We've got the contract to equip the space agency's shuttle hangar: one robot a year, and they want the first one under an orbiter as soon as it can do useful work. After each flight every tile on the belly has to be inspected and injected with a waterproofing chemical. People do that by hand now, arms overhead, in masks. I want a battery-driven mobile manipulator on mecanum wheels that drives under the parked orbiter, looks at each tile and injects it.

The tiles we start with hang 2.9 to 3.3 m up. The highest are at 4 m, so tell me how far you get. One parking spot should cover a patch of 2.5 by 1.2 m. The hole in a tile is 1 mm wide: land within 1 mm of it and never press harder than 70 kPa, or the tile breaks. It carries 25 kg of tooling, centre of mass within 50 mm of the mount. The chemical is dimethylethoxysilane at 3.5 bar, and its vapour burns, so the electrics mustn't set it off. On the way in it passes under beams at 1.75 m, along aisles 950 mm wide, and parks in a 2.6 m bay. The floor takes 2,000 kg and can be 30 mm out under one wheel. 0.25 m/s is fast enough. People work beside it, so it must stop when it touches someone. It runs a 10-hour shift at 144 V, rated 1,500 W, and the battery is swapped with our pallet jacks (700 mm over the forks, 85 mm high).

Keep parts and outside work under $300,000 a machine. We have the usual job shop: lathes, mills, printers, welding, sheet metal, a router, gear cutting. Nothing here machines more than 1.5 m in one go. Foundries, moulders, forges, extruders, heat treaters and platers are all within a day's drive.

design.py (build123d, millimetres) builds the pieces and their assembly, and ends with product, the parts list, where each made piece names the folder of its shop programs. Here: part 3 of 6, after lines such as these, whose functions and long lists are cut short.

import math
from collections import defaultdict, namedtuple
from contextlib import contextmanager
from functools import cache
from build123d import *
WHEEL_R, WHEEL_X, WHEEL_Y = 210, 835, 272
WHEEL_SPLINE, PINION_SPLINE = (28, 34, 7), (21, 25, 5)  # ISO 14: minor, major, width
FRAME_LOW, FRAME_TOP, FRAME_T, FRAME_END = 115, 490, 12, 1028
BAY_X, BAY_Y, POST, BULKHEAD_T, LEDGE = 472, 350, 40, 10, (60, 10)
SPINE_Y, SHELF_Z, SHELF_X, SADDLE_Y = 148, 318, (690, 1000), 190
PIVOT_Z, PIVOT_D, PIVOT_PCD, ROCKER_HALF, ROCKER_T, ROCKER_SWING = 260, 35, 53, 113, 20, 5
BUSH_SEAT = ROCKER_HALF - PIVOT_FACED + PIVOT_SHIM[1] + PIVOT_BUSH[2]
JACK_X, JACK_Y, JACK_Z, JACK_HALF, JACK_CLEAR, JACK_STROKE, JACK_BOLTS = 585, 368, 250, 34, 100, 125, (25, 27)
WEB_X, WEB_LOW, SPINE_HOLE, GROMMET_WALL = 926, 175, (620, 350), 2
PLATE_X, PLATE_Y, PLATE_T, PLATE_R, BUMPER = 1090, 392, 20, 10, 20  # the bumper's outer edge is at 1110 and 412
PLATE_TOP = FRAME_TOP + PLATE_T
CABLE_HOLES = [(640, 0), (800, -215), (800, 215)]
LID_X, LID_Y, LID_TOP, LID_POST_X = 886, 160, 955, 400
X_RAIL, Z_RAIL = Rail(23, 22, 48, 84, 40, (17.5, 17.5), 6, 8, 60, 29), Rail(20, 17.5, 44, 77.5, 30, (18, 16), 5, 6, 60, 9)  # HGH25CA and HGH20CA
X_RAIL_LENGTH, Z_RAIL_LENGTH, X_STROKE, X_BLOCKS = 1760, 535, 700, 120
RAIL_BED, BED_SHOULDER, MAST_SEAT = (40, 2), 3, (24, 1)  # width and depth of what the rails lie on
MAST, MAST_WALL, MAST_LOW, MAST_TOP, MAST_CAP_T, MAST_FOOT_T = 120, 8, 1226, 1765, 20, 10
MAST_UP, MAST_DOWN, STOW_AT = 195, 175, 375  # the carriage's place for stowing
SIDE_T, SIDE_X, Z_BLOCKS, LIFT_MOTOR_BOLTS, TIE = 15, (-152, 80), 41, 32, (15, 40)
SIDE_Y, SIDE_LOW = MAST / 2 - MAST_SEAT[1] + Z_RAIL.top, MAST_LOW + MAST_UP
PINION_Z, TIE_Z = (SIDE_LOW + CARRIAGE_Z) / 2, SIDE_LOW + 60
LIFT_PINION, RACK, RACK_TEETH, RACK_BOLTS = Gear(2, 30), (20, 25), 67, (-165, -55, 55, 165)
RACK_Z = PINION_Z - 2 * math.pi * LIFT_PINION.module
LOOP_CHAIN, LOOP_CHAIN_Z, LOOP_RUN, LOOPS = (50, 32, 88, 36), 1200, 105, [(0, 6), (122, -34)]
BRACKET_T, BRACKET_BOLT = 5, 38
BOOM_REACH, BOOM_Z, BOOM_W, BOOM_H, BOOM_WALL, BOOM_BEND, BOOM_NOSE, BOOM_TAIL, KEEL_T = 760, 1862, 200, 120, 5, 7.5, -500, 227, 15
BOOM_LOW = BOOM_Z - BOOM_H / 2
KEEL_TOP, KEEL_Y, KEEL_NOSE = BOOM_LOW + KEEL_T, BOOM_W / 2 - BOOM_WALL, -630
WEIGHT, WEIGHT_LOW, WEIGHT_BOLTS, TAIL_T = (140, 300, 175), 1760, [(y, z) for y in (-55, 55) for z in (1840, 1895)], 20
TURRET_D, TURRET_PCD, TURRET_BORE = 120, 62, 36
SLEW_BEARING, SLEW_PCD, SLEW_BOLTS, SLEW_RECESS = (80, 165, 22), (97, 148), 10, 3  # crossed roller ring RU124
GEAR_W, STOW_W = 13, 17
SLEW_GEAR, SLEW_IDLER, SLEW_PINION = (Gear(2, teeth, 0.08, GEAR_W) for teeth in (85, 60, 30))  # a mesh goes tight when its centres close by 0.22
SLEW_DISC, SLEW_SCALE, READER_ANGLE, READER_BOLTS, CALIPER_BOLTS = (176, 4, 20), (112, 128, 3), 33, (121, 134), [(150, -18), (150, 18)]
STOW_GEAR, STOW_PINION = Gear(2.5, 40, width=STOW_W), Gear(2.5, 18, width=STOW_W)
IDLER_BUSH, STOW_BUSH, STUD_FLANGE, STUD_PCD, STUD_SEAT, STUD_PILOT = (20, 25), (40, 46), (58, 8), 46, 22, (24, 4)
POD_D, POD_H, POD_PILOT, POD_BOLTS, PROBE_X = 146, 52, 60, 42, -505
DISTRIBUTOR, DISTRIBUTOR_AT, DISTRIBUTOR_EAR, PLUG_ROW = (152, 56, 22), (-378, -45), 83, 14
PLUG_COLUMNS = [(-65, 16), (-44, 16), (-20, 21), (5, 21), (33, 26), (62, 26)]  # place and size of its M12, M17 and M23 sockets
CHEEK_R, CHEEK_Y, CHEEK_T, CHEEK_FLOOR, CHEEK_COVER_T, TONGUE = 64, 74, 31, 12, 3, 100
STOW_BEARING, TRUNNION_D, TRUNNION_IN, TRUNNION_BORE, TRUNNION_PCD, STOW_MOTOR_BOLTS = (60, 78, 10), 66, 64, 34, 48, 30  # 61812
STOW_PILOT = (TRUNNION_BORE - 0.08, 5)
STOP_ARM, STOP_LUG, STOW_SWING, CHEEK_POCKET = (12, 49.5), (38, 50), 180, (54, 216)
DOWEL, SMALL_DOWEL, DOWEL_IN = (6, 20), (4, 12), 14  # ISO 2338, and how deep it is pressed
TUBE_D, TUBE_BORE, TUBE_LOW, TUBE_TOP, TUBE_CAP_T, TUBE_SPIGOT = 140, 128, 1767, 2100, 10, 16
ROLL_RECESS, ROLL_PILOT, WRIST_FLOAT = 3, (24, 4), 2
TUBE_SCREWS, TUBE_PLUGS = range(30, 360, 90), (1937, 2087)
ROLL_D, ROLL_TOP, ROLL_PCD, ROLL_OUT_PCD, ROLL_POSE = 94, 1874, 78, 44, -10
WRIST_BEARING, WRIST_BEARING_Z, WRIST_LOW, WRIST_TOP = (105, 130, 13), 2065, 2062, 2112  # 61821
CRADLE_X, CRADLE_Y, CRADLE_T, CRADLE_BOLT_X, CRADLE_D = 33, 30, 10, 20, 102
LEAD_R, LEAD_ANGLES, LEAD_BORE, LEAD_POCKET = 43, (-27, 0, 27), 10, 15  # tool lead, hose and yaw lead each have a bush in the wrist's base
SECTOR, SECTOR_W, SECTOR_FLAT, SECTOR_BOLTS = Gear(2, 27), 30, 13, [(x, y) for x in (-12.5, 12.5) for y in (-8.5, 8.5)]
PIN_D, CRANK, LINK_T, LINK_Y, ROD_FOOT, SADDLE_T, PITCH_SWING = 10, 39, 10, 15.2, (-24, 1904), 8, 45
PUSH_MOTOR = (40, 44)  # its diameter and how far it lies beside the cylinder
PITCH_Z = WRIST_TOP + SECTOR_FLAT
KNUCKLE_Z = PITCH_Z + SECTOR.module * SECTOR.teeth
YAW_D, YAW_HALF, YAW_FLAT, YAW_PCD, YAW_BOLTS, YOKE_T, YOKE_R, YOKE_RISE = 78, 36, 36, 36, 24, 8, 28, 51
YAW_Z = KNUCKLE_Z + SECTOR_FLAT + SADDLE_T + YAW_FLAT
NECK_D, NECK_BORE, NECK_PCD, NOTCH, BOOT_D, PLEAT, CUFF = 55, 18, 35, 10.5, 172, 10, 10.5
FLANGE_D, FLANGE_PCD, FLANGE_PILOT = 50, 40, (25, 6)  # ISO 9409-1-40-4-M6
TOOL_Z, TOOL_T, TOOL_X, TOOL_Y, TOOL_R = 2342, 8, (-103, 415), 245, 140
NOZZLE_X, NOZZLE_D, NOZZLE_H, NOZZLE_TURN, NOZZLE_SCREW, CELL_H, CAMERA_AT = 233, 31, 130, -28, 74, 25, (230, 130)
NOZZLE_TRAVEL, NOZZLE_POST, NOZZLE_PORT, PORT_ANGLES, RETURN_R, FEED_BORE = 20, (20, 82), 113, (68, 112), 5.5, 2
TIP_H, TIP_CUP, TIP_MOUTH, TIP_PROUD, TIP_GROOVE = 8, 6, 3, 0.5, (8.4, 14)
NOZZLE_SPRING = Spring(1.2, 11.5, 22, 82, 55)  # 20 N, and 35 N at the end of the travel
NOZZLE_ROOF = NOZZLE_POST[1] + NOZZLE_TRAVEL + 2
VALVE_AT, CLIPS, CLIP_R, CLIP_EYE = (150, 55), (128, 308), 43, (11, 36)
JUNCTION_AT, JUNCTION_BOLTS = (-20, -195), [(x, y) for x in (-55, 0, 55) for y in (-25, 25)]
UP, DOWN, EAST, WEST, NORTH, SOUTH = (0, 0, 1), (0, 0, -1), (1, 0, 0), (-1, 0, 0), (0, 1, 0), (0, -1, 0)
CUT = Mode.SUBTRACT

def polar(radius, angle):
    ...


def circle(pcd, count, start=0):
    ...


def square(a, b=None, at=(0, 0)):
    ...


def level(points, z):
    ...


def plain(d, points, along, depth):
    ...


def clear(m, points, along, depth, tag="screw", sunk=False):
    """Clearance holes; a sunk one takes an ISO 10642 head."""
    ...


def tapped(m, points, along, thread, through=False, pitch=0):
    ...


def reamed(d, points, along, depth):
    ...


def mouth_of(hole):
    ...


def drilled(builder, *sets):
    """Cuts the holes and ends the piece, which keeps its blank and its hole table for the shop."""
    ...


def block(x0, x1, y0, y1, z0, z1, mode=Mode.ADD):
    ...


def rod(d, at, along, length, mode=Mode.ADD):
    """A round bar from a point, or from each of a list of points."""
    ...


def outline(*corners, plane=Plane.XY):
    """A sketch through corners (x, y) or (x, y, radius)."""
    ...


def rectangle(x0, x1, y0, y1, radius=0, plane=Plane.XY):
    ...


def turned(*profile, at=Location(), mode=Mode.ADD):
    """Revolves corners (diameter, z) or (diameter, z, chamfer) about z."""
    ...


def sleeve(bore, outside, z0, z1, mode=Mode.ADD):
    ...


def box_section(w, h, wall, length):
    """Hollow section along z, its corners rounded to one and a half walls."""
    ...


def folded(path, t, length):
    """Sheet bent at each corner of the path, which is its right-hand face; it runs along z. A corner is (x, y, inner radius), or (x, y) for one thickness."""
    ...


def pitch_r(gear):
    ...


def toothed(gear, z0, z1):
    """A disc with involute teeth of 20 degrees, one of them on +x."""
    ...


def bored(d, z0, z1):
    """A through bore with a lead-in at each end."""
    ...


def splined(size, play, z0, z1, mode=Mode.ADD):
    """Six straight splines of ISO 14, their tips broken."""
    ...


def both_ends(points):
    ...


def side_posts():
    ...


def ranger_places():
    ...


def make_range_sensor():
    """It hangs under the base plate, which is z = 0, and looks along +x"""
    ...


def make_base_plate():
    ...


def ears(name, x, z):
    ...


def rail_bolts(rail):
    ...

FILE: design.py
def mast_seats():
    """They run out at both ends of the tube; each rail is pushed against the wall toward the rack."""
    x, top = -Z_RAIL.width / 2, MAST_TOP - MAST_CAP_T - MAST_LOW
    return [Pos(0, s * MAST / 2, 0) * rectangle(x, x + MAST_SEAT[0], -10, top + 10, 8, Plane.XZ) for s in (-1, 1)]


@cache
def make_mast():
    """It stands on z = 0. Its rail beds are milled after cap and foot are welded on; the rack's screws are reached through the opposite wall."""
    h, rail_z, rack_z, seat = MAST / 2, Z_RAIL_LENGTH / 2 + 2, RACK_Z - MAST_LOW, MAST_SEAT[1]
    with BuildPart() as p:
        box_section(MAST, MAST, MAST_WALL, MAST_TOP - MAST_CAP_T - MAST_LOW)
        for face in mast_seats():
            extrude(face, seat, both=True, mode=CUT)
        return drilled(p, *(tapped(5, [(0, s * (h - seat), rail_z + z) for z in rail_bolts(Z_RAIL)], (0, -s, 0), MAST_WALL - seat, True) for s in (-1, 1)),
                       plain(13, [(h, 0, rack_z + z) for z in RACK_BOLTS], WEST, MAST_WALL), clear(6, [(MAST_WALL - h, 0, rack_z + z) for z in RACK_BOLTS], WEST, MAST_WALL),
                       tapped(10, [(h, 25, TIE_Z + TIE[1] + MAST_DOWN + 8 - MAST_LOW)], WEST, MAST_WALL, True), plain(20, [(h, LOOPS[1][1] + 4, 36)], WEST, MAST_WALL))


@cache
def make_mast_cap():
    h, t = MAST / 2, MAST_CAP_T
    with BuildPart() as p:
        extrude(rectangle(-h, h, 2 - h, h - 2, 1.5 * MAST_WALL), t)
        rod(TURRET_BORE, (0, 0, 0), UP, t, CUT)
        return drilled(p, tapped(8, level(circle(TURRET_PCD, 6), t), DOWN, t, True))


def bracket_bolts(x, y):
    return [(x + s * 16, y + BRACKET_BOLT) for s in (-1, 1)]


@cache
def make_mast_foot():
    """Its two ears stop the mast at the top of its stroke. One chain rises through its slot, the other beside its arm."""
    h, edge, ear, t = MAST / 2 + 6, MAST / 2 - 2, SIDE_Y + 8, MAST_FOOT_T
    (_, v), (x, y), half, back = *LOOPS, LOOP_CHAIN[0] / 2 + 3, LOOP_CHAIN[1] / 2 + 2 * BRACKET_T + 1
    with BuildPart() as p:
        extrude(outline((-h, -ear, 5), (-half, -ear, 5), (-half, v + back, 3), (half, v + back, 3), (half, -edge), (h, -edge, 8), (h, y + back, 6), (x + 43, y + back, 6),
                        (x + 43, y + back + 30, 6), (h, edge), (-half, edge), (-half, ear, 5), (-h, ear, 5)), t)
        return drilled(p, tapped(6, level([q for at in LOOPS for q in bracket_bolts(*at)], 0), UP, t, True))


@cache
def make_chain_bracket():
    """An angle under the mast's foot that holds the end of a chain above it. Its y is the height, its x the way from the chain's middle"""
    (w, t, *_), low, tab = LOOP_CHAIN, MAST_LOW - MAST_FOOT_T - BRACKET_T, LOOP_CHAIN_Z + LOOP_RUN + 17
    with BuildPart() as p:
        p.fold = folded([(t / 2, tab + 13), (t / 2, low), (BRACKET_BOLT + 14, low)], BRACKET_T, w)
        return drilled(p, tapped(6, [(t / 2, tab, w / 2 + s * 16) for s in (-1, 1)], EAST, BRACKET_T, True),
                       clear(6, [(BRACKET_BOLT, low, w / 2 + s * 16) for s in (-1, 1)], NORTH, BRACKET_T))


@cache
def make_rack():
    """Along x, teeth up, a gap in the middle."""
    (w, h), m = RACK, LIFT_PINION.module
    pitch, lean = math.pi * m, math.tan(math.radians(20))
    end = RACK_TEETH * pitch / 2
    gap = [(s * ((pitch / 2 + LIFT_PINION.thinned) / 2 + rise * lean), h - m + rise) for s, rise in ((-1, m), (-1, -1.25 * m), (1, -1.25 * m), (1, m))]
    teeth = [((k - RACK_TEETH // 2) * pitch + x, 0, z) for k in range(RACK_TEETH) for x, z in gap]
    with BuildPart() as p:
        add(Pos(0, -w / 2, 0) * Solid.extrude(Face(Wire.make_polygon([(-end, 0, 0), (-end, 0, h), *teeth, (end, 0, h), (end, 0, 0)])), (0, w, 0)), clean=False)
        return drilled(p, tapped(6, [(x, 0, 0) for x in RACK_BOLTS], UP, 11))


# ---------------------------------------------------------------- boom

IDLER_X = -(pitch_r(SLEW_GEAR) + pitch_r(SLEW_IDLER))
POD_X = IDLER_X - pitch_r(SLEW_IDLER) - pitch_r(SLEW_PINION)
SLEW_LOW, SLEW_SEAT = KEEL_TOP - SLEW_RECESS, SLEW_BEARING[1] + 0.12  # the ring lies 0.1 off its centre at most
SLEW_TOP = SLEW_LOW + SLEW_BEARING[2]
GEAR_Z = SLEW_TOP + 2
STOW_IDLER_X = 2 * pitch_r(STOW_GEAR)

STOW_PINION_X = STOW_IDLER_X + pitch_r(STOW_GEAR) + pitch_r(STOW_PINION)
CHEEK_X = BOOM_REACH + BOOM_NOSE
TONGUE_T, TONGUE_H = KEEL_Y - CHEEK_Y, BOOM_Z - KEEL_TOP
SHELL_BOLTS, TONGUE_BOLTS, TONGUE_DOWELS, SEAM_GAP, SEAM_BOLT, END_BOLT = (-447, -290, -130, 30, 185), (20, 85), (34, 71), 0.5, 11, 25
BOOM_ENDS = BOOM_NOSE + TONGUE / 2 + 2, BOOM_TAIL - TAIL_T / 2
CHEEK_BOLTS = [(-59, 0), (0, -59), (0, 59), (120, -58.5), (120, 58.5), (240, -45), (240, 45)]


@cache
def make_turret():
    """Bright hub between the mast and the boom; it stands on z = 0."""
    seat = SLEW_LOW - MAST_TOP
    with BuildPart() as p:
        turned((TURRET_BORE, 0, 1), (TURRET_D, 0, 0.5), (TURRET_D, BOOM_LOW - MAST_TOP - 2, 1), (114, BOOM_LOW - MAST_TOP - 2), (114, seat, 0.5), (SLEW_BEARING[0] - 0.03, seat),
               (SLEW_BEARING[0] - 0.03, seat + 6, 0.5), (TURRET_BORE, seat + 6, 1))
        return drilled(p, clear(8, level(circle(TURRET_PCD, 6), seat + 6), DOWN, seat + 6), tapped(5, level(circle(SLEW_PCD[0], SLEW_BOLTS), seat), DOWN, 14))


@cache
def make_slew_ring(outer):
    bore, d, h = SLEW_BEARING
    with BuildPart() as p:
        if not outer:
            turned((bore, 0), (118, 0), (118, 7), (124, 11), (118, 15), (118, h), (bore, h))
            return drilled(p, clear(5, level(circle(SLEW_PCD[0], SLEW_BOLTS), h), DOWN, h))
        turned((118.1, 0), (d, 0), (d, h), (118.1, h), (118.1, 15), (124.1, 11), (118.1, 7))
        rod(9.5, level(circle(SLEW_PCD[1], SLEW_BOLTS), h), DOWN, 5.4, CUT)
        return drilled(p, clear(5, level(circle(SLEW_PCD[1], SLEW_BOLTS), h - 5.4), DOWN, h - 5.4))


@cache
def make_slew_gear():
    """Stands still on the mast"""
    w, pilot = GEAR_W, SLEW_BEARING[0] - 0.03
    with BuildPart() as p:
        turned((0, -6), (pilot, -6, 0.5), (pilot, -2), (114, -2), (114, 0), (0, 0))
        toothed(SLEW_GEAR, 0, w)
        bored(72, -6, w)
        return drilled(p, clear(5, level(circle(SLEW_PCD[0], SLEW_BOLTS), w), DOWN, w + 2))


@cache
def make_slew_disc():
    """Stands still on the fixed gear. The boom brakes on it and reads its angle from it, past the play of the gears"""
    d, t, h = SLEW_DISC
    with BuildPart() as p:
        turned((60, -3, 1), (71.95, -3, 0.5), (71.95, 0), (114, 0, 0.5), (114, h - t), (d, h - t, 0.5), (d, h, 0.5), (60, h, 3))
        return drilled(p, clear(5, level(circle(SLEW_PCD[0], SLEW_BOLTS), h), DOWN, h))


def disc_top():
    """Above the keel."""
    return GEAR_Z + GEAR_W + SLEW_DISC[2] - KEEL_TOP


@cache
def make_slew_brake():
    """Caliper about the axis of rotation, standing on the keel and drawn released"""
    (d, t, h), top = SLEW_DISC, disc_top()
    with BuildPart() as p:
        extrude(rectangle(d / 2 + 4, 165, -30, 30, 4), 12)
        block(d / 2 + 4, 132, -26, 26, 0, top + 18)
        block(d / 2 - 22, 132, -26, 26, top - h + 2, top + 18)
        block(0, d / 2 + 3, -30, 30, top - t - 0.2, top + 0.2, CUT)
        return drilled(p, clear(8, level(CALIPER_BOLTS, 12), DOWN, 12))


@cache
def make_slew_reader():
    """Read head on its post, 0.5 over the scale"""
    inner, post, low = SLEW_SCALE[0] / 2 - 1, SLEW_DISC[0] / 2 + 7, disc_top() + SLEW_SCALE[2] + 0.5
    with BuildPart() as p:
        extrude(outline((post, 0), (READER_BOLTS[1] + 6, 0), (READER_BOLTS[1] + 6, 4), (post + 18, 4), (post + 18, low + 12, 3), (inner, low + 12), (inner, low), (post, low), plane=Plane.XZ), 8, both=True)
        return drilled(p, clear(4, [(r, 0, 4) for r in READER_BOLTS], DOWN, 4))


@cache
def make_idler(gear, bush):
    with BuildPart() as p:
        toothed(gear, 0, gear.width)
        bored(bush[1], 0, gear.width)
        return drilled(p)


@cache
def make_pinion(gear):
    with BuildPart() as p:
        toothed(gear, 0, gear.width)
        bored(PINION_SPLINE[0] + 0.05, 0, gear.width)
        splined(PINION_SPLINE, 0.05, 0, gear.width, CUT)
        return drilled(p)


@cache
def make_idler_bush(gear, bush):
    """Its bore closes by 0.05 when it is pressed in"""
    bore, d = bush
    with BuildPart() as p:
        turned((bore + 0.07, -0.8, 0.3), (d + 0.07, -0.8, 0.5), (d + 0.07, gear.width + 0.8, 0.5), (bore + 0.07, gear.width + 0.8, 0.3))
        return drilled(p)


@cache
def make_slew_stud():
    """Screwed down on the keel, whose top is z = 0"""
    seat, d, (flange, t) = GEAR_Z - 0.9 - KEEL_TOP, IDLER_BUSH[0] - 0.04, STUD_FLANGE
    with BuildPart() as p:
        turned((0, 1 - KEEL_T), (STUD_SEAT - 0.02, 1 - KEEL_T, 0.8), (STUD_SEAT - 0.02, 0), (flange, 0, 0.5), (flange, t, 0.5), (35, t), (35, seat, 0.5), (d, seat), (d, seat + GEAR_W + 1.8, 0.5), (0, seat + GEAR_W + 1.8))
        return drilled(p, tapped(8, [(0, 0, seat + GEAR_W + 1.8)], DOWN, 16), clear(6, level(circle(STUD_PCD, 4, 45), t), DOWN, t))


@cache
def make_stow_stud():
    """A screw draws it onto the floor of the cheek's pocket, which is z = 0"""
    d, top, (pilot, depth) = STOW_BUSH[0] - 0.04, CHEEK_T - CHEEK_FLOOR - 0.2, STUD_PILOT
    with BuildPart() as p:
        turned((0, 0.5 - depth), (pilot - 0.08, 0.5 - depth, 0.5), (pilot - 0.08, 0), (d, 0, 0.3), (d, top, 0.5), (0, top))
        return drilled(p, tapped(10, [(0, 0, 0.5 - depth)], UP, top + depth - 0.5, True))


@cache
def make_pod():
    """Pancake gearmotor under the keel, whose underside is z = 0."""
    top = KEEL_T - 1
    with BuildPart() as p:
        turned((0, -POD_H), (POD_D, -POD_H, 3), (POD_D, 0), (POD_PILOT - 0.02, 0), (POD_PILOT - 0.02, top, 1), (30.1, top), (30.1, -20), (0, -20))
        return drilled(p, tapped(6, level(square(POD_BOLTS), 0), DOWN, 13))


@cache
def make_pod_shaft():
    z = GEAR_Z - BOOM_LOW
    with BuildPart() as p:
        turned((0, -19.9), (30, -19.9), (30, z), (0, z))
        splined(PINION_SPLINE, 0, z, z + GEAR_W)
        return drilled(p, tapped(8, [(0, 0, z + GEAR_W)], DOWN, 16))


def cheek_dowels(side):
    return [(BOOM_NOSE + x, side * (KEEL_Y - TONGUE_T / 2)) for x in TONGUE_DOWELS]


@cache
def make_keel():
    """Floor of the boom, on which its drives are built up. The slew ring's recess, the seats of idler and gearmotor and the cheeks' dowel holes are cut in one set-up."""
    t, y, nose, floor = KEEL_T, KEEL_Y, CHEEK_Y - 0.5, KEEL_T - SLEW_RECESS
    half = [(KEEL_NOSE, nose), (BOOM_NOSE + 0.5, nose), (BOOM_NOSE + 0.5, y), (BOOM_TAIL, y)]
    with BuildPart() as p:
        extrude(outline(*half, *((u, -v) for u, v in half[::-1])), t)
        rod(TURRET_D + 1, (0, 0, 0), UP, t, CUT)
        rod(SLEW_SEAT, (0, 0, floor), UP, SLEW_RECESS, CUT)
        rod(POD_PILOT, (POD_X, 0, 0), UP, t, CUT)
        rod(STUD_SEAT, (IDLER_X, 0, 0), UP, t, CUT)
        return drilled(p, tapped(6, [(IDLER_X + u, v, t) for u, v in circle(STUD_PCD, 4, 45)], DOWN, t, True),
                       tapped(5, level(circle(SLEW_PCD[1], SLEW_BOLTS), floor), DOWN, floor, True), reamed(DOWEL[0], level(cheek_dowels(-1) + cheek_dowels(1), t), DOWN, t),
                       clear(6, level(square(POD_BOLTS, at=(POD_X, 0)), t), DOWN, t, "pod"), tapped(16, [(PROBE_X, 0, 0)], UP, t, True, 1.5), plain(12, [(POD_X, -55, t)], DOWN, t),
                       clear(8, [(BOOM_NOSE + x, s * (y - TONGUE_T / 2), 0) for x in TONGUE_BOLTS for s in (-1, 1)], UP, t, "cheek"),
                       clear(8, [(BOOM_TAIL - TAIL_T / 2, v, 0) for v in (-25, 25)], UP, t, "tail"),
                       tapped(4, level(plug_ears(*DISTRIBUTOR_AT) + [polar(r, READER_ANGLE) for r in READER_BOLTS], t), DOWN, 9), tapped(8, level(CALIPER_BOLTS, t), DOWN, t, True),
                       *(tapped(5, [(x, s * y, t / 2) for x in SHELL_BOLTS], (0, -s, 0), 13) for s in (-1, 1)), tapped(4, [(KEEL_NOSE, s * 50, t / 2) for s in (-1, 1)], EAST, 10))


@cache
def make_boom_shell():
    """Upper half of the boom, along z from its nose; screwed to the seam strips, it closes the box."""
    y, length = BOOM_W / 2, BOOM_TAIL - BOOM_NOSE
    row = lambda places, z, tag: [hole for s in (-1, 1) for hole in clear(5, [(s * y, BOOM_Z + z, x - BOOM_NOSE) for x in places], (-s, 0, 0), BOOM_WALL, tag)]
    with BuildPart() as p:
        p.fold = folded([(y, BOOM_Z), (y, BOOM_LOW + BOOM_H, BOOM_BEND), (-y, BOOM_LOW + BOOM_H, BOOM_BEND), (-y, BOOM_Z)], BOOM_WALL, length)
        return drilled(p, row(BOOM_ENDS, END_BOLT, "screw"), row(SHELL_BOLTS[1:], SEAM_BOLT, "seam"))


def boom_side_bolts():
    return [(x, BOOM_LOW + KEEL_T / 2) for x in SHELL_BOLTS] + [(x, BOOM_Z - END_BOLT) for x in BOOM_ENDS]


@cache
def make_boom_side():
    """Lower half of a side of the boom, with the height above the floor as y."""
    with BuildPart() as p:
        extrude(rectangle(BOOM_NOSE, BOOM_TAIL, BOOM_LOW, BOOM_Z - SEAM_GAP), BOOM_WALL)
        return drilled(p, clear(5, level(boom_side_bolts(), BOOM_WALL), DOWN, BOOM_WALL))


@cache
def make_seam_strip():
    """Welded behind the top edge of a side"""
    with BuildPart() as p:
        extrude(rectangle(BOOM_NOSE + TONGUE + 2, BOOM_TAIL - TAIL_T - 2, BOOM_Z - 14, BOOM_Z + 2 * SEAM_BOLT, 2), BOOM_WALL)
        return drilled(p, tapped(5, [(x, BOOM_Z + SEAM_BOLT, BOOM_WALL) for x in SHELL_BOLTS[1:]], DOWN, BOOM_WALL, True))


@cache
def make_nose_cover():
    """Closes the boom between the cheeks; its width runs along z."""
    x, top, w = KEEL_NOSE - 2, BOOM_LOW + BOOM_H, 2 * CHEEK_Y - 1
    with BuildPart() as p:
        p.fold = folded([(BOOM_NOSE - 0.5, top), (x, top), (x, BOOM_LOW)], 2, w)
        return drilled(p, clear(4, [(x, BOOM_LOW + KEEL_T / 2, w / 2 + s * 50) for s in (-1, 1)], EAST, 2))


@cache
def make_tail_plate():
    top, t = BOOM_LOW + BOOM_H - BOOM_WALL - 0.5, TAIL_T
    with BuildPart() as p:
        extrude(outline((-KEEL_Y, KEEL_TOP), (KEEL_Y, KEEL_TOP), (KEEL_Y, top, 7), (-KEEL_Y, top, 7)), t)
        return drilled(p, clear(12, level(WEIGHT_BOLTS, 0), UP, t), tapped(8, [(v, KEEL_TOP, t / 2) for v in (-25, 25)], NORTH, 18),
                       *(tapped(5, [(s * KEEL_Y, BOOM_Z + v, t / 2) for v in (-END_BOLT, END_BOLT)], (-s, 0, 0), 13) for s in (-1, 1)))


@cache
def make_counterweight():
    x, y, h = WEIGHT
    with BuildPart() as p:
        block(0, x, -y / 2, y / 2, 0, h)
        return drilled(p, tapped(12, [(0, v, z - WEIGHT_LOW) for v, z in WEIGHT_BOLTS], EAST, 24))


@cache
def make_probe():
    """Ultrasonic proximity sensor that looks down from the boom."""
    with BuildPart() as p:
        turned((0, 14), (16, 14, 1), (16, 0), (34, 0), (34, -36), (38, -38), (38, -62), (26, -72), (0, -72))
    return p.part


def plug_ears(x, y):
    return [(x + s * DISTRIBUTOR_EAR, y) for s in (-1, 1)]


@cache
def make_distributor():
    """In the boom the three trunks end, and each drive's and sensor's lead begins, in a keyed socket of its own for an angled plug"""
    x, y, h = DISTRIBUTOR
    with BuildPart() as p:
        extrude(rectangle(-x / 2, x / 2, -y / 2, y / 2, 3), h - 6)
        extrude(rectangle(-DISTRIBUTOR_EAR - 5, DISTRIBUTOR_EAR + 5, -8, 8, 3), 3)
        for u, d in PLUG_COLUMNS:
            rod(d, [(u, s * PLUG_ROW, h - 6) for s in (-1, 1)], UP, 6)
        return drilled(p, clear(4, level(plug_ears(0, 0), 3), DOWN, 3))


def cheek_pocket(side):
    """The near cheek keeps two lugs, on which the link's stop arm lands when it is upright and when it is stowed."""
    (r, end), (x, _), (low, far) = CHEEK_POCKET, STOP_ARM, STOP_LUG
    lug = [(x, r, 4.2), (x, low), (far - 10, low, 3), (far + 6, r, 6)] * (side < 0)
    half = [(-r, r, r - 0.01), *lug, (end, r, 12)]
    return outline(*half, *((u, -v, *radius) for u, v, *radius in half[::-1]), plane=Plane.XY.offset(CHEEK_FLOOR))


def cheek_outline():
    angle = 90 - math.degrees(math.asin(2 / CHEEK_X))
    x, y = polar(CHEEK_R, angle)
    rim = Wire([Edge.make_three_point_arc((x, y), (-CHEEK_R, 0), (x, -y)), *Wire.make_polygon([(x, -y), (CHEEK_X, 2 - CHEEK_R), (CHEEK_X, CHEEK_R - 2), (x, y)], close=False).edges()])
    return Face(rim)


@cache
def make_cheek(side):
    """Its origin is the stow pivot on the inner face. The far one (side 1) holds the gears, the near one the cables.
    Its seats are bored from the tongue's edge and dowel holes, which hold the two in line on the keel."""
    t, floor, (_, d, w) = CHEEK_T, CHEEK_FLOOR, STOW_BEARING
    with BuildPart() as p:
        extrude(cheek_outline(), t, dir=UP)
        extrude(outline((CHEEK_X - 10, -TONGUE_H - 9), (CHEEK_X, -TONGUE_H - 9), (CHEEK_X, -TONGUE_H), (CHEEK_X + TONGUE, -TONGUE_H, 3), (CHEEK_X + TONGUE, TONGUE_H, 3),
                        (CHEEK_X, TONGUE_H), (CHEEK_X, TONGUE_H + 9), (CHEEK_X - 10, TONGUE_H + 9)), TONGUE_T)
        rod(8.4, [(CHEEK_X + 2.9, s * (TONGUE_H + 2.9), 0) for s in (-1, 1)], UP, t, CUT)
        extrude(cheek_pocket(side), t, mode=CUT)
        turned((0, 0), (d - 6, 0), (d - 6, floor - w), (d, floor - w), (d, floor), (0, floor), mode=CUT)
        rod(50.05 if side > 0 else 70, (STOW_PINION_X, 0, 0), UP, floor, CUT)
        if side > 0:
            rod(STUD_PILOT[0], (STOW_IDLER_X, 0, floor), DOWN, STUD_PILOT[1], CUT)
        drive = [clear(10, [(STOW_IDLER_X, 0, 0)], UP, floor, "stud", True), clear(6, level(square(STOW_MOTOR_BOLTS, at=(STOW_PINION_X, 0)), floor), DOWN, floor, "motor", True)]
        return drilled(p, tapped(4, level(CHEEK_BOLTS, t), DOWN, 10), tapped(8, [(CHEEK_X + x, side * TONGUE_H, TONGUE_T / 2) for x in TONGUE_BOLTS], (0, -side, 0), 18),
                       reamed(DOWEL[0], [(CHEEK_X + x, side * TONGUE_H, TONGUE_T / 2) for x in TONGUE_DOWELS], (0, -side, 0), DOWEL[1] / 2),
                       tapped(5, [(BOOM_REACH + BOOM_ENDS[0], v, TONGUE_T) for v in (-END_BOLT, END_BOLT)], DOWN, 13), *drive * (side > 0))


@cache
def make_cheek_cover():
    with BuildPart() as p:
        extrude(cheek_outline(), CHEEK_COVER_T, dir=UP)
        return drilled(p, clear(4, level(CHEEK_BOLTS, CHEEK_COVER_T), DOWN, CHEEK_COVER_T))


@cache
def make_stow_gearmotor():
    """Right-angle planetary gearmotor, its flange on z = 0 and its motor along +x"""
    with BuildPart() as p:
        extrude(rectangle(-40, 40, -40, 40, 5), -92)
        rod(76, (40, 0, -52), EAST, 190)
        rod(50, (0, 0, 0), UP, 6)
        rod(30.1, (0, 0, 6), DOWN, 36, CUT)
        return drilled(p, tapped(6, level(square(STOW_MOTOR_BOLTS), 0), DOWN, 16))


@cache
def make_stow_shaft():
    z = CHEEK_FLOOR + 1
    with BuildPart() as p:
        turned((0, -29.9), (30, -29.9), (30, z), (0, z))
        splined(PINION_SPLINE, 0, z, z + STOW_W)
    return p.part


def trunnion_dowels():
    return circle(TRUNNION_PCD, 6, 30)


@cache
def make_stow_gear():
    """Six dowels take its torque into the trunnion, 3 kN each at the peak"""
    pilot, deep = STOW_PILOT
    with BuildPart() as p:
        turned((0, -deep), (pilot, -deep, 0.5), (pilot, -1), (65, -1), (65, 0), (0, 0))
        toothed(STOW_GEAR, 0, STOW_W)
        bored(20, -deep, STOW_W)
        return drilled(p, clear(6, level(circle(TRUNNION_PCD, 6), STOW_W), DOWN, STOW_W + 1, sunk=True), reamed(DOWEL[0], level(trunnion_dowels(), STOW_W), DOWN, STOW_W + 1))


@cache
def make_trunnion_cap():
    """The drive presses its arm onto a lug of the cheek with 150 N m and then brakes, which leaves the link no play"""
    (x, reach), d, t = STOP_ARM, 65, DOWEL[1] - DOWEL_IN
    with BuildPart() as p:
        with BuildSketch(Plane.XY.offset(0.5)) as s:
            Circle(d / 2)
            add(rectangle(-x, x, 0, reach, 0))
            fillet(s.vertices().filter_by_position(Axis.Y, 1, d / 2), 4.2)
        extrude(amount=t - 0.5)
        rod(d, (0, 0, 0), UP, 0.5)
        rod(TRUNNION_BORE, (0, 0, 0), UP, t, CUT)
        return drilled(p, clear(6, level(circle(TRUNNION_PCD, 3), t), DOWN, t, sunk=True), reamed(DOWEL[0], level(trunnion_dowels(), t), DOWN, t))


# ---------------------------------------------------------------- link and wrist


@cache
def make_trunnion():
    """Hollow for the cables; z = 0 is the tube's axis. Its collar sets it in the tube, and its seat is finished after welding."""
    end = CHEEK_Y + CHEEK_FLOOR
    seat, d, neck = end - STOW_BEARING[2], STOW_BEARING[0] + 0.01, TRUNNION_D - 0.1
    with BuildPart() as p:
        turned((TRUNNION_BORE, TRUNNION_IN, 3.5), (neck, TRUNNION_IN, 1), (neck, TUBE_D / 2), (neck + 4, TUBE_D / 2), (neck + 4, CHEEK_Y - 1), (neck, CHEEK_Y - 1), (neck, seat), (d, seat), (d, end),
               (TRUNNION_BORE, end, 0.5))
        return drilled(p, tapped(6, level(circle(TRUNNION_PCD, 6), end), DOWN, 14), reamed(DOWEL[0], level(trunnion_dowels(), end), DOWN, DOWEL_IN))


@cache
def make_link_tube():
    """It stands on z = 0. The wrist bearing floats in its seat, so that the roll drive alone holds the wrist along its axis.
    Small screws close the holes through which the rolling leads and that bearing are greased."""
    top, seat, d, socket = TUBE_TOP - TUBE_LOW, WRIST_BEARING_Z - WRIST_FLOAT - TUBE_LOW, WRIST_BEARING[1], TUBE_SPIGOT + ROLL_RECESS + 2
    with BuildPart() as p:
        turned((TUBE_BORE, socket), (d, socket), (d, 0, 0.5), (TUBE_D, 0), (TUBE_D, top), (d + 0.02, top, 0.5), (d + 0.02, seat), (TUBE_BORE, seat))
        rod(TRUNNION_D, (0, -TUBE_D, BOOM_Z - TUBE_LOW), NORTH, 2 * TUBE_D, CUT)
        return drilled(p, *(clear(5, [(*polar(TUBE_D / 2, a), TUBE_SPIGOT / 2)], (*polar(-1, a), 0), 6, sunk=True) for a in TUBE_SCREWS),
                       [hole._replace(sink=2.24 * 3, tag="plug") for a in TUBE_SCREWS for hole in tapped(3, [(*polar(TUBE_D / 2, a), z - TUBE_LOW) for z in TUBE_PLUGS], (*polar(-1, a), 0), 6, True)])


@cache
def make_tube_cap():
    """Its spigot and the recess that centres the roll drive are turned in one set-up."""
    d, top = WRIST_BEARING[1] - 0.1, TUBE_SPIGOT + ROLL_RECESS
    with BuildPart() as p:
        turned((0, -TUBE_CAP_T), (TUBE_D, -TUBE_CAP_T, 1), (TUBE_D, 0), (d, 0), (d, top, 1), (ROLL_D + 0.02, top, 0.5), (ROLL_D + 0.02, TUBE_SPIGOT), (0, TUBE_SPIGOT))
        return drilled(p, clear(6, level(circle(ROLL_PCD, 4, 45), -TUBE_CAP_T), UP, TUBE_CAP_T + TUBE_SPIGOT, sunk=True),
                       *(tapped(5, [(*polar(d / 2, a), TUBE_SPIGOT / 2)], (*polar(-1, a), 0), 12) for a in TUBE_SCREWS))


@cache
def make_roll_drive():
    """It stands on z = 0"""
    top = ROLL_TOP - TUBE_LOW - TUBE_SPIGOT - 4
    with BuildPart() as p:
        turned((0, 0), (ROLL_D, 0, 1), (ROLL_D, top - 30), (ROLL_D - 6, top - 30), (ROLL_D - 6, top, 1), (64.1, top), (64.1, top - 20), (0, top - 20))
        return drilled(p, tapped(6, level(circle(ROLL_PCD, 4, 45), 0), UP, 16))


@cache
def make_roll_flange():
    with BuildPart() as p:
        rod(64, (0, 0, 0), DOWN, 23.9)
        rod(ROLL_PILOT[0], (0, 0, 0), DOWN, ROLL_PILOT[1] + 1, CUT)
        return drilled(p, tapped(6, level(circle(ROLL_OUT_PCD, 4, 45), 0), DOWN, 13))


def cradle_bolts():
    return square(CRADLE_BOLT_X, CRADLE_Y + CRADLE_T / 2)


def cradle_dowels():
    return [(0, s * (CRADLE_Y + CRADLE_T / 2)) for s in (-1, 1)]


@cache
def make_cradle_foot():
    """The cradle turns with the roll drive and carries the wrist and its push rod. A pilot centres it on the drive, and dowels carry that centre up through the sides"""
    (pilot, deep), t = ROLL_PILOT, CRADLE_T
    with BuildPart() as p:
        turned((0, -deep), (pilot - 0.02, -deep, 0.5), (pilot - 0.02, 0), (CRADLE_D, 0, 2), (CRADLE_D, t, 2), (0, t))
        return drilled(p, clear(6, level(circle(ROLL_OUT_PCD, 4, 45), t), DOWN, t, "drive", True), clear(5, level(cradle_bolts(), 0), UP, t, "side", True),
                       reamed(SMALL_DOWEL[0], level(cradle_dowels(), t), DOWN, t))


@cache
def make_cradle_side():
    """Its ends are milled square and to length"""
    low, t = ROLL_TOP + CRADLE_T, CRADLE_T
    with BuildPart() as p:
        extrude(outline((-CRADLE_X - 1, low, 2), (CRADLE_X - 4, low, 2), (CRADLE_X - 4, WRIST_LOW, 2), (4 - CRADLE_X, WRIST_LOW, 2), (-CRADLE_X - 1, low + 60)), t)
        extrude(rectangle(-12, 12, low + 60, WRIST_LOW - 40, 11), t, mode=CUT)
        return drilled(p, reamed(PIN_D, [(ROD_FOOT[0], ROD_FOOT[1], t)], DOWN, t),
                       *(tapped(5, [(s * CRADLE_BOLT_X, z, t / 2) for s in (-1, 1)], way, depth) for z, way, depth in ((low, NORTH, 8), (WRIST_LOW, SOUTH, 12))),
                       *(reamed(SMALL_DOWEL[0], [(0, z, t / 2)], way, SMALL_DOWEL[1] / 2) for z, way in ((low, NORTH), (WRIST_LOW, SOUTH))))


def wrist_pockets():
    """As (face, depth): two from above let the links swing and the leads bend away under the knuckle; the one from below passes the push rod's eye."""
    y, depth = LINK_Y + LINK_T + 3.2, 27
    swing = outline((-51.5, -y, 8), (8, -y, 4.5), (8, -15, 4.5), (-18, -15, 1), (-18, 15, 1), (8, 15, 4.5), (8, y, 4.5), (-51.5, y, 8))
    leads = outline((28, -32, 4.5), (48, -32, 4.5), (56, -10, 4.5), (56, 10, 4.5), (48, 32, 4.5), (28, 32, 4.5))
    return (swing, depth), (leads, LEAD_POCKET), (rectangle(-47, -19.5, -17, 17, 4.5, Plane.XY.offset(WRIST_LOW - WRIST_TOP)), WRIST_TOP - WRIST_LOW - depth + 0.5)


@cache
def make_wrist_base():
    """Turns in the top of the tube; its upper face is z = 0."""
    bore, _, w = WRIST_BEARING
    seat, low, top = WRIST_BEARING_Z + w - WRIST_TOP, WRIST_LOW - WRIST_TOP, TUBE_TOP + 1 - WRIST_TOP
    with BuildPart() as p:
        turned((0, low), (bore + 0.01, low, 1), (bore + 0.01, seat), (bore + 7, seat), (bore + 7, seat + 2), (126, seat + 2, 1), (126, top), (TUBE_D, top, 0.5), (TUBE_D, 0, 1), (0, 0))
        for (face, depth), way in zip(wrist_pockets(), (DOWN, DOWN, UP)):
            extrude(face, depth, dir=way, mode=CUT)
        return drilled(p, plain(LEAD_BORE + 2 * GROMMET_WALL, [(*polar(LEAD_R, a), -LEAD_POCKET) for a in LEAD_ANGLES], DOWN, -low - LEAD_POCKET),
                       reamed(SMALL_DOWEL[0], level(cradle_dowels(), low), UP, SMALL_DOWEL[1] / 2 + 1), clear(6, level(SECTOR_BOLTS, low), UP, -low, "sector"),
                       clear(5, level(cradle_bolts(), 0), DOWN, -low, "cradle", True))


def sector_place():
    """From the sector's own frame to one in which its foot looks along -y; a quarter of a pitch lets two alike mesh."""
    return Rot(0, 0, 90 - 90 / SECTOR.teeth)


@cache
def make_sector():
    h, back = SECTOR_W / 2, sector_place().inverse()
    with BuildPart() as p:
        toothed(SECTOR, -h, h)
        add(back * Solid.make_box(80, 30, 2 * h, Plane((-40, -SECTOR_FLAT - 30, -h))), mode=CUT)
        foot = Plane(back)
        return drilled(p, reamed(PIN_D, [(0, 0, h)], DOWN, 2 * h), tapped(6, [tuple(foot.from_local_coords((x, -SECTOR_FLAT, z))) for x, z in SECTOR_BOLTS], tuple(foot.y_dir), 12))


@cache
def make_wrist_link():
    """Holds the two sectors in mesh; the push rod works on its crank"""
    rise = KNUCKLE_Z - PITCH_Z
    with BuildPart() as p:
        extrude(Face(outline((0, 0), (0, rise), (-CRANK, 0)).outer_wire().offset_2d(11)), LINK_T, dir=UP)
        return drilled(p, reamed(PIN_D + 0.03, level([(0, 0), (0, rise), (-CRANK, 0)], LINK_T), DOWN, LINK_T))


@cache
def make_pin(half, d=PIN_D - 0.02):
    """With a groove for an E-clip just beyond each end of its grip"""
    end = [(half + 0.1, 0), (half + 0.1, 1), (half + 1.2, 1), (half + 1.2, 0), (half + 2.7, 0)]
    side = [(8 if cut else d, z) for z, cut in end]
    with BuildPart() as p:
        turned((0, -half - 2.7), (d, -half - 2.7, 0.5), *((a, -z) for a, z in side[-2::-1]), *side[:-1], (d, half + 2.7, 0.5), (0, half + 2.7))
        return drilled(p)


@cache
def make_clip():
    """E-clip DIN 6799 for a groove of 8."""
    with BuildPart() as p:
        sleeve(8, 16, 0, 1)
        extrude(outline((0, 3.2), (9, 5), (9, -5), (0, -3.2)), 1, mode=CUT)
    return p.part


def rod_length():
    return math.hypot(CRANK + ROD_FOOT[0], PITCH_Z - ROD_FOOT[1])


def rod_stroke(angle):
    """How far the push rod runs out for this angle of the links."""
    x, z = polar(CRANK, 180 - angle)
    return math.hypot(x - ROD_FOOT[0], PITCH_Z + z - ROD_FOOT[1]) - rod_length()


@cache
def make_push_drive():
    """Roller-screw cylinder, along z from its lower pin; a gear case at its foot leads to the motor, gearhead, brake and encoder beside it"""
    top, low, high = 148, 110 + rod_stroke(-46), 120 + rod_stroke(46)
    with BuildPart() as p:
        rod(18, (0, 0.2 - CRADLE_Y, 0), NORTH, 2 * CRADLE_Y - 0.4)
        turned((0, 6), (28, 6), (46, 16), (46, top, 3), (0, top))
        extrude(rectangle(0, PUSH_MOTOR[1] + PUSH_MOTOR[0] / 2 + 1, -21, 21, 12, Plane.XY.offset(10)), 18)
        turned((0, 28), (PUSH_MOTOR[0], 28), (PUSH_MOTOR[0], top, 2), (0, top), at=Pos(PUSH_MOTOR[1], 0, 0))
        turned((0, low - 4), (22, low - 4), (22, high - 4), (14.1, high - 4), (14.1, top), (0, top), mode=CUT)
        rod(PIN_D + 0.03, (0, -40, 0), NORTH, 80, CUT)
    return p.part


@cache
def make_push_rod():
    length = rod_length()
    with BuildPart() as p:
        turned((0, 106), (21.8, 106), (21.8, 116), (14, 116), (14, length - 4), (0, length - 4))
        rod(18, (0, -SECTOR_W / 2 + 0.2, length), NORTH, SECTOR_W - 0.4)
        rod(PIN_D + 0.03, (0, -40, length), NORTH, 80, CUT)
    return p.part


@cache
def make_yaw_saddle():
    t = SADDLE_T
    with BuildPart() as p:
        extrude(rectangle(-33, 33, -33, 33, 5), t)
        return drilled(p, clear(6, level(SECTOR_BOLTS, t), DOWN, t, "sector", True), clear(5, level(square(YAW_BOLTS), 0), UP, t, "drive", True))


@cache
def make_yaw_drive():
    """Its axis is x, its foot looks down"""
    x = YAW_HALF - 4
    with BuildPart() as p:
        rod(YAW_D, (-x, 0, 0), EAST, 2 * x)
        block(-x, x, -31, 31, -YAW_FLAT, 0)
        block(-x, x, -31, 31, -YAW_FLAT - 9, -YAW_FLAT, CUT)
        rod(48.1, (-x, 0, 0), EAST, 2 * x, CUT)
        return drilled(p, tapped(5, level(square(YAW_BOLTS), -YAW_FLAT), UP, 10))


def yaw_bolts(x):
    return [(x, y, z) for y, z in circle(YAW_PCD, 4, 45)]


@cache
def make_yaw_shaft():
    with BuildPart() as p:
        rod(48, (-YAW_HALF, 0, 0), EAST, 2 * YAW_HALF)
        return drilled(p, *(tapped(5, yaw_bolts(s * YAW_HALF), (-s, 0, 0), 14) for s in (-1, 1)))


def yoke_notch():
    """The way of the tool's cable and hose into the neck."""
    return rectangle(-NOTCH / 2, NOTCH / 2, -7, 35, 4.4, Plane.XY.offset(YOKE_RISE))


def neck_notches():
    """As (face, depth): over the yoke's notch they give cable and hose room to bend."""
    return [(rectangle(-NOTCH / 2, NOTCH / 2, 0, y, 4.4), depth) for y, depth in ((36, 8), (21, 21))]


@cache
def make_yoke():
    """Straddles the yaw drive"""
    a, b, top = YAW_HALF, YAW_HALF + YOKE_T, YOKE_RISE
    with BuildPart() as p:
        extrude(outline((-b, -24, 1), (-a, -24, 1), (-a, top - YOKE_T, 6.5), (a, top - YOKE_T, 6.5), (a, -24, 1), (b, -24, 1), (b, top, 9), (-b, top, 9), plane=Plane.XZ), YOKE_R - 3, both=True)
        extrude(yoke_notch(), -YOKE_T, mode=CUT)
        return drilled(p, *(clear(5, yaw_bolts(s * b), (-s, 0, 0), YOKE_T, "drive", True) for s in (-1, 1)),
                       clear(6, level(circle(NECK_PCD, 4, 45), top - YOKE_T), UP, YOKE_T, "neck", True))


@cache
def make_neck():
    """It stands on z = 0; its top is a tool flange to ISO 9409-1-40-4-M6."""
    h, (pilot, deep) = TOOL_Z - YAW_Z - YOKE_RISE, FLANGE_PILOT
    with BuildPart() as p:
        turned((NECK_BORE, 0, 3), (60, 0, 0.5), (60, 16, 1), (NECK_D, 16), (NECK_D, h - deep, 0.5), (FLANGE_D - 0.02, h - deep), (FLANGE_D - 0.02, h, 0.5),
               (pilot + 0.01, h, 0.5), (pilot + 0.01, h - deep - 0.5), (NECK_BORE, h - deep - 0.5))
        for face, depth in neck_notches():
            extrude(face, depth, mode=CUT)
        return drilled(p, tapped(6, level(circle(NECK_PCD, 4, 45), 0), UP, 14), tapped(6, level(circle(FLANGE_PCD, 4, 45), h), DOWN, 14), reamed(DOWEL[0], [(FLANGE_PCD / 2, 0, h)], DOWN, DOWEL_IN))


@cache
def make_centring_ring():
    """Pressed into the tool plate, whose underside is z = 0, it enters the flange"""
    d, deep = FLANGE_PILOT
    with BuildPart() as p:
        turned((NECK_BORE, -deep, 0.5), (d - 0.02, -deep, 0.5), (d - 0.02, 0), (d + 0.05, 1), (d + 0.05, TOOL_T, 0.3), (NECK_BORE, TOOL_T, 1))
        return drilled(p)


@cache
def make_boot():
    """From its cuff under the rim of the wrist's base, z = 0, to the neck; its pleats open far enough for a tilt of 90 degrees."""
    top = YAW_Z + YOKE_RISE + 12 - WRIST_TOP
    swell = lambda z: BOOT_D - 4 - 14 * (z / 140) ** 3 - 8 * max(1 - z / 30, 0)
    inside = [(TUBE_D, -CUFF), (TUBE_D, 2)] + [(swell(z) - 2 * PLEAT * (k % 2), z) for k, z in enumerate(range(6, 147, 7))] + [(140, 158), (138, 166), (116, 177), (108, 181), (60, top - 3), (60, top)]
    outside = [(d + 4, z + (1.6 if z > 150 else 0) - (1.6 if k == 1 else 0)) for k, (d, z) in enumerate(inside[:-1])] + [(64, top)]
    with BuildPart() as p:
        turned(*inside, *outside[::-1])
    return p.part


@cache
def make_boot_band():
    """It squeezes the cuff by 15 per cent."""
    with BuildPart() as p:
        sleeve(TUBE_D + 3.4, TUBE_D + 6, -CUFF, -1.5)
        block(-8, 8, -TUBE_D / 2 - 9, -TUBE_D / 2 - 2.2, -CUFF, -1.5)
    return p.part


# ---------------------------------------------------------------- tool


def camera_bolts():
    return [(CAMERA_AT[0] + s * 50, CAMERA_AT[1]) for s in (-1, 1)]


@cache
def make_tool_plate():
    (x0, x1), y, t = TOOL_X, TOOL_Y, TOOL_T
    with BuildPart() as p:
        extrude(outline((x0, -y, 2), (x1, -y, TOOL_R), (x1, y, TOOL_R), (x0, y, 2)), t)
        return drilled(p, clear(6, level(circle(FLANGE_PCD, 4, 45), t), DOWN, t, "neck"), reamed(FLANGE_PILOT[0], [(0, 0, t)], DOWN, t), reamed(DOWEL[0], [(FLANGE_PCD / 2, 0, t)], DOWN, t),
                       clear(8, [(NOZZLE_X, 0, 0)], UP, t, "cell"), clear(5, [(*polar(CLIP_R, a), 0) for a in CLIPS], UP, t, "clip"),
                       tapped(4, [(VALVE_AT[0] - x, VALVE_AT[1] + v, t) for x, v in ears("Dosing valve", 0, 0)], DOWN, 4),
                       clear(5, [(JUNCTION_AT[0] + x, JUNCTION_AT[1] + v, 0) for x, v in JUNCTION_BOLTS], UP, t, "junction"), tapped(5, level(camera_bolts(), t), DOWN, t, True))


@cache
def make_load_cell():
    with BuildPart() as p:
        turned((0, 0), (50, 0), (50, CELL_H - 3, 2), (24, CELL_H - 3), (24, CELL_H), (12, CELL_H), (12, CELL_H + 12, 1), (0, CELL_H + 12))
        return drilled(p, tapped(8, [(0, 0, 0)], UP, 14))


def nozzle_slot():
    """For the stop screw, on the post's side toward -y."""
    return rectangle(-2.1, 2.1, NOZZLE_SCREW - NOZZLE_TRAVEL - 2, NOZZLE_SCREW + 2, 2.09, Plane.XZ.offset(NOZZLE_POST[0] / 2))

@cache
def make_nozzle_post():
    """Screwed on the load cell by a bar through its cross hole; the nozzle slides on it over a spring"""
    (d, h), floor = NOZZLE_POST, NOZZLE_ROOF - NOZZLE_SPRING.fitted
    with BuildPart() as p:
        turned((0, 0), (d - 0.06, 0, 0.5), (d - 0.06, h, 0.8), (12, h), (12, floor), (0, floor))
        extrude(nozzle_slot(), -3, mode=CUT)
        return drilled(p, tapped(12, [(0, 0, 0)], UP, 15), plain(4, [(d / 2, 0, 36)], WEST, d))


def nozzle_port(angle):
    return Rot(0, 0, angle) * Pos(NOZZLE_D / 2, 0, NOZZLE_PORT) * Rot(0, 90, 0)


@cache
def make_nozzle():
    """It yields on its post when it meets a tile. One port feeds the bore in the middle; the other draws off what leaks past the tip's inner lip."""
    h, r, low, bore, (feed, suction) = NOZZLE_H, NOZZLE_D / 2, NOZZLE_TRAVEL + 2, NOZZLE_POST[0], PORT_ANGLES
    inward = lambda angle, z: ([(*polar(r, angle), z)], (*polar(-1, angle), 0))
    with BuildPart() as p:
        turned((0, NOZZLE_ROOF), (bore, NOZZLE_ROOF), (bore, low, 0.5), (NOZZLE_D, low, 0.5), (NOZZLE_D, h - 8, 0.5), (20, h - 8), (20, h, 0.5), (0, h))
        return drilled(p, *(tapped(5, *inward(angle, NOZZLE_PORT), 5.5) for angle in PORT_ANGLES), plain(FEED_BORE, *inward(feed, NOZZLE_PORT), r),
                       plain(FEED_BORE, *inward(suction, NOZZLE_PORT), r - RETURN_R),
                       plain(2.2, [(0, 0, h), (*polar(RETURN_R, suction), h)], DOWN, h - NOZZLE_PORT + 0.5), plain(2, *inward(90, NOZZLE_ROOF - 2), r - bore / 2 + 0.5),
                       [hole._replace(tag="screw") for hole in tapped(4, *inward(-90, NOZZLE_SCREW), r - bore / 2, True)])


@cache
def make_nozzle_tip():
    """The thin inner lip leans in over the cup, so that the fluid itself presses it on the tile round the hole; 3.5 bar in the cup lifts 10 N of the spring's 20 to 35."""
    h, (inner, outer), edge = TIP_H, TIP_GROOVE, TIP_H + TIP_PROUD
    with BuildPart() as p:
        turned((20, -8), (NOZZLE_D, -8), (NOZZLE_D, h, 0.5), (outer, h), (outer - 0.4, 3), (inner, 3), (inner - 0.4, h - 1.6), (TIP_MOUTH + 0.6, edge), (TIP_MOUTH, edge), (TIP_MOUTH, edge - 0.6),
               (TIP_CUP, h - 1.8), (TIP_CUP, 0), (20, 0))
        rod(FEED_BORE + 0.2, (*polar(RETURN_R, PORT_ANGLES[1]), 0), UP, 4, CUT)
    return p.part


@cache
def make_nozzle_spring():
    wire, outer, *_, fitted = NOZZLE_SPRING
    with BuildPart() as p:
        sleeve(outer - 2 * wire, outer, 0, fitted)
    return p.part


@cache
def make_cable_clip(eye):
    """Stand-off clip that grips a lead where it leaves the neck."""
    y, z = CLIP_EYE
    with BuildPart() as p:
        extrude(rectangle(-6, y + 8, 0, z + 8, 2, Plane.YZ), 6, both=True)
        rod(eye, (-6, y, z), EAST, 12, CUT)
        return drilled(p, tapped(5, [(0, 0, 0)], UP, 12))


@cache
def make_camera():
    """Camera between two laser line projectors, all looking up"""
    with BuildPart() as p:
        block(-58, 58, -22, 22, 0, 5)
        extrude(rectangle(-42, 42, -22, 22, 4), 38)
        rod(30, (0, 0, 38), UP, 16)
        rod(14, [(s * 30, 0, 38) for s in (-1, 1)], UP, 10)
        return drilled(p, clear(5, [(s * 50, 0, 5) for s in (-1, 1)], DOWN, 5))


@cache
def make_junction():
    """Flat connector plate for the tool's leads."""
    with BuildPart() as p:
        extrude(rectangle(-63, 63, -32, 32, 4), 8)
        return drilled(p, tapped(5, level(JUNCTION_BOLTS, 0), UP, 8, True))


# ---------------------------------------------------------------- putting it together
# The build_ functions go through the order of assembly. They note where each copy stands, what it moves with and how it comes in.

PLACES, BODIES, STEPS = defaultdict(list), defaultdict(list, base=[]), [[]]
JOINS, JOINTS, COUPLES, STOPS, LOOP_PINS, DRIVES, SLINGS, SPRINGS, TYRES, GROUPS = ([] for _ in range(10))
HERE, ENDS, SIDES = Location(), (Rot(0, 0, 0), Rot(0, 0, 180)), (-1, 1)


def spot(place, point=(0, 0, 0)):
    return [round(c, 4) for c in (place * Pos(*point)).position]


def heading(place, way=UP):
    return [round(c, 5) for c in (place * Pos(*way)).position - place.position]


def along_x(x):
    """Frame of a plate across the robot: x is the robot's y, y the height."""
    return Location(Plane.YZ.offset(x))


def along_y(y):
    """Frame of a plate along the robot, whose back is at y and whose thickness runs toward the viewer: x is the robot's x, y the height."""
    return Location(Plane.XZ.offset(-y))


def facing(side):
    """Turns z toward this side of the robot."""
    return Rot(-90 * side, 0, 0)


def copy_of(name, body, place):
    PLACES[name].append(place)
    BODIES[body].append(f"{name}-{len(PLACES[name])}")
    return BODIES[body][-1]


def step(copies, place=HERE, *moves):
    """The moves lead out from the copies' place and are given in that frame."""
    ways = [heading(place, move) for move in moves]
    length = round(math.hypot(*ways[0]), 2) if ways else 0
    STEPS[-1].append({"put": list(copies)} | ({"path": ways} if len(ways) > 1 else {"from": [round(c / length, 5) for c in ways[0]], "travel": length} if ways else {}))


def fit(name, body, place, *moves, **joins):
    """One copy in a step of its own; each keyword is a join and names what it is joined to."""
    copy = copy_of(name, body, place)
    step([copy], place, *moves)
    JOINS.extend([copy, other, how] for how, others in joins.items() for other in ([others] if isinstance(others, str) else others))
    return copy


def fit_unit(place, move, *parts):
    """The parts (name, body) or (name, body, place) of one bought unit."""
    copies = [copy_of(name, body, *(at or [place])) for name, body, *at in parts]
    step(copies, place, *([move] if move else []))
    return copies


def fit_bearing(name, inner, outer, place, move):
    return fit_unit(place, move, (f"{name} inner ring", inner), (f"{name} outer ring", outer))


def lay(name, body, place, how="wound"):
    """A belt or a resin, which has no way in."""
    STEPS[-1].append({"put": [copy_of(name, body, place)], "in_place": how})
    return BODIES[body][-1]


def screw_down(screw, body, place, holes, tag="screw", travel=0, then=()):
    """A screw in each hole with this tag; travel and then lead it out where its own length is not enough."""
    ways = defaultdict(list)
    for hole in getattr(holes, "holes", holes):
        if hole.tag == tag:
            ways[hole.along].append(copy_of(f"{screw} screw", body, place * mouth_of(hole)))
    for along, copies in ways.items():
        step(copies, place, Vector(along).normalized() * -(travel or int(screw.split()[0].split("x")[1]) + 2), *then)
    return [copy for copies in ways.values() for copy in copies]


def drive_dowels(body, place, points, holder, way=1, name="Dowel", length=DOWEL[1]):
    """Dowels that lie half on each side of a seam at these points; they come from above, or with way -1 from below."""
    dowels = [copy_of(name, body, place * Pos(x, y, z - length / 2)) for x, y, z in points]
    step(dowels, place, up(way * (length + 10)))
    JOINS.extend([dowel, holder, "press"] for dowel in dowels)


def slide_aside(blocks, by):
    """For the step before, rail blocks are run off the holes that they cover."""
    STEPS[-1][-1]["aside"] = {copy: list(by) for copy in blocks}


@contextmanager
def aside(name, place=HERE, *moves):
    """What is fitted within is built on the bench and comes in as one."""
    STEPS.append([])
    yield
    steps = STEPS.pop()
    GROUPS.append(name)
    name = f"{name} {GROUPS.count(name)}"
    STEPS[-1].append({"group": name, "steps": steps})
    step([f"@{name}"], place, *moves)


def joint(name, kind, on, place, way=UP, span=None, moves=None, **more):
    JOINTS.append({"name": name, "type": kind, "on": on, "moves": moves or name, "at": spot(place), "axis": heading(place, way)} | ({"range": list(span)} if span else {}) | more)


def couple(follows, drive, between, **more):
    COUPLES.append({"follows": follows, "drive": drive, "between": between} | more)


def drive(name, by, rated, peak, speed, brake=True):
    DRIVES.append({"joint": name, "by": by, "rated": rated, "peak": peak, "speed": speed, "brake": brake})


def up(length):
    return 0, 0, length


def outer_rail(end):
    return end * along_x(-BAY_X) * Pos(-BAY_Y - POST / 2, FRAME_TOP - 25)


def build_frame():
    with aside("frame"):
        bulkheads = [fit("Bulkhead", "base", along_x(BAY_X))]
        rails = [fit("Bay rail", "base", along_x(-BAY_X) * Pos(s * (SPINE_Y - 6), FRAME_TOP - 25), (0, 80, 0), weld=bulkheads) for s in SIDES]
        bulkheads.append(fit("Bulkhead", "base", ENDS[1] * along_x(BAY_X), up(50), weld=rails))
        uprights, shelves, ledges, sides = defaultdict(list), [], [], []
        for end, bulkhead in zip(ENDS, bulkheads):
            root = end is ENDS[0]
            for s in SIDES:
                uprights[s if root else -s].append(fit("Upright", "base", end * Pos(BAY_X + POST / 2, s * (BAY_Y + POST / 2), FRAME_LOW), (0, s * 60, 0), weld=bulkhead))
                fit("Jack bracket", "base", end * along_y(s * (JACK_Y - JACK_HALF - BULKHEAD_T / 2) + BULKHEAD_T / 2), (170, 0, 0), weld=bulkhead)
            ledges.append(fit("Ledge", "base", end * along_y(BAY_Y) * Pos(BAY_X - LEDGE[0] / 2, FRAME_LOW + LEDGE[1] / 2), (0, -40, 0), weld=bulkhead))
            spines = [fit("Wheel spine" if root else "Rocker spine", "base", end * along_y(s * (SPINE_Y - FRAME_T / 2) + FRAME_T / 2), (600, 0, 0), weld=bulkhead) for s in SIDES]
            shelves.append(fit("Shelf", "base", end * Pos(0, 0, SHELF_Z), (400, 0, 0), weld=spines))
            sides += [(end * Pos(SPINE_HOLE[0], 0, SPINE_HOLE[1]) * facing(s) * Pos(0, 0, SPINE_Y), spine) for s, spine in zip(SIDES, spines)]
            if root:
                fit("Spine web", "base", along_x(WEB_X), (0, -160, 0), weld=[*spines, shelves[0]])
            fit("Saddle", "base", end * Pos(0, 0, FRAME_TOP - FRAME_T), up(50), weld=spines + [bulkhead])
        for s, end in zip(SIDES, ENDS):
            fit("Bay rail", "base", outer_rail(end), (0, 80, 0), weld=uprights[s])
        hangers = [fit("Hanger", "base", at * Pos(0, 0, -BUSH_SEAT), (0, -120, 0), weld=shelves[1]) for at in pivots()]
    for at, spine in sides:
        fit("Grommet 30", "base", at, up(16), press=spine)
    return hangers, ledges


def pivots():
    return [Pos(-WHEEL_X, 0, PIVOT_Z) * end * along_x(0) for end in ENDS]


def build_plate():
    at = Pos(0, 0, FRAME_TOP)
    with aside("plate", at, up(100)):
        plate = fit("Base plate", "base", at)
        for name, points in (("Cover post", side_posts()), ("Lid post", both_ends([(LID_POST_X, 0)]))):
            step([copy_of(name, "base", Pos(x, y, PLATE_TOP)) for x, y in points], HERE, up(30))
        screw_down("M6x30 cap", "base", at, make_base_plate(), "post")
        for place in ranger_places():
            fit("Range sensor", "base", place, up(25))
            screw_down("M4x10 cap", "base", place, make_range_sensor())
    screw_down("M10x30 cap", "base", at, make_base_plate(), "frame")
    for end in ENDS:
        fit("Bumper", "base", end * at, (PLATE_X + 20, 0, 0), glue=plate)
    for name, points in (("Grommet 70", both_ends(CABLE_HOLES[:1])), ("Grommet 36", [(-x, y) for x, y in CABLE_HOLES[1:]])):
        for x, y in points:
            fit(name, "base", Pos(x, y, PLATE_TOP), up(40), press=plate)
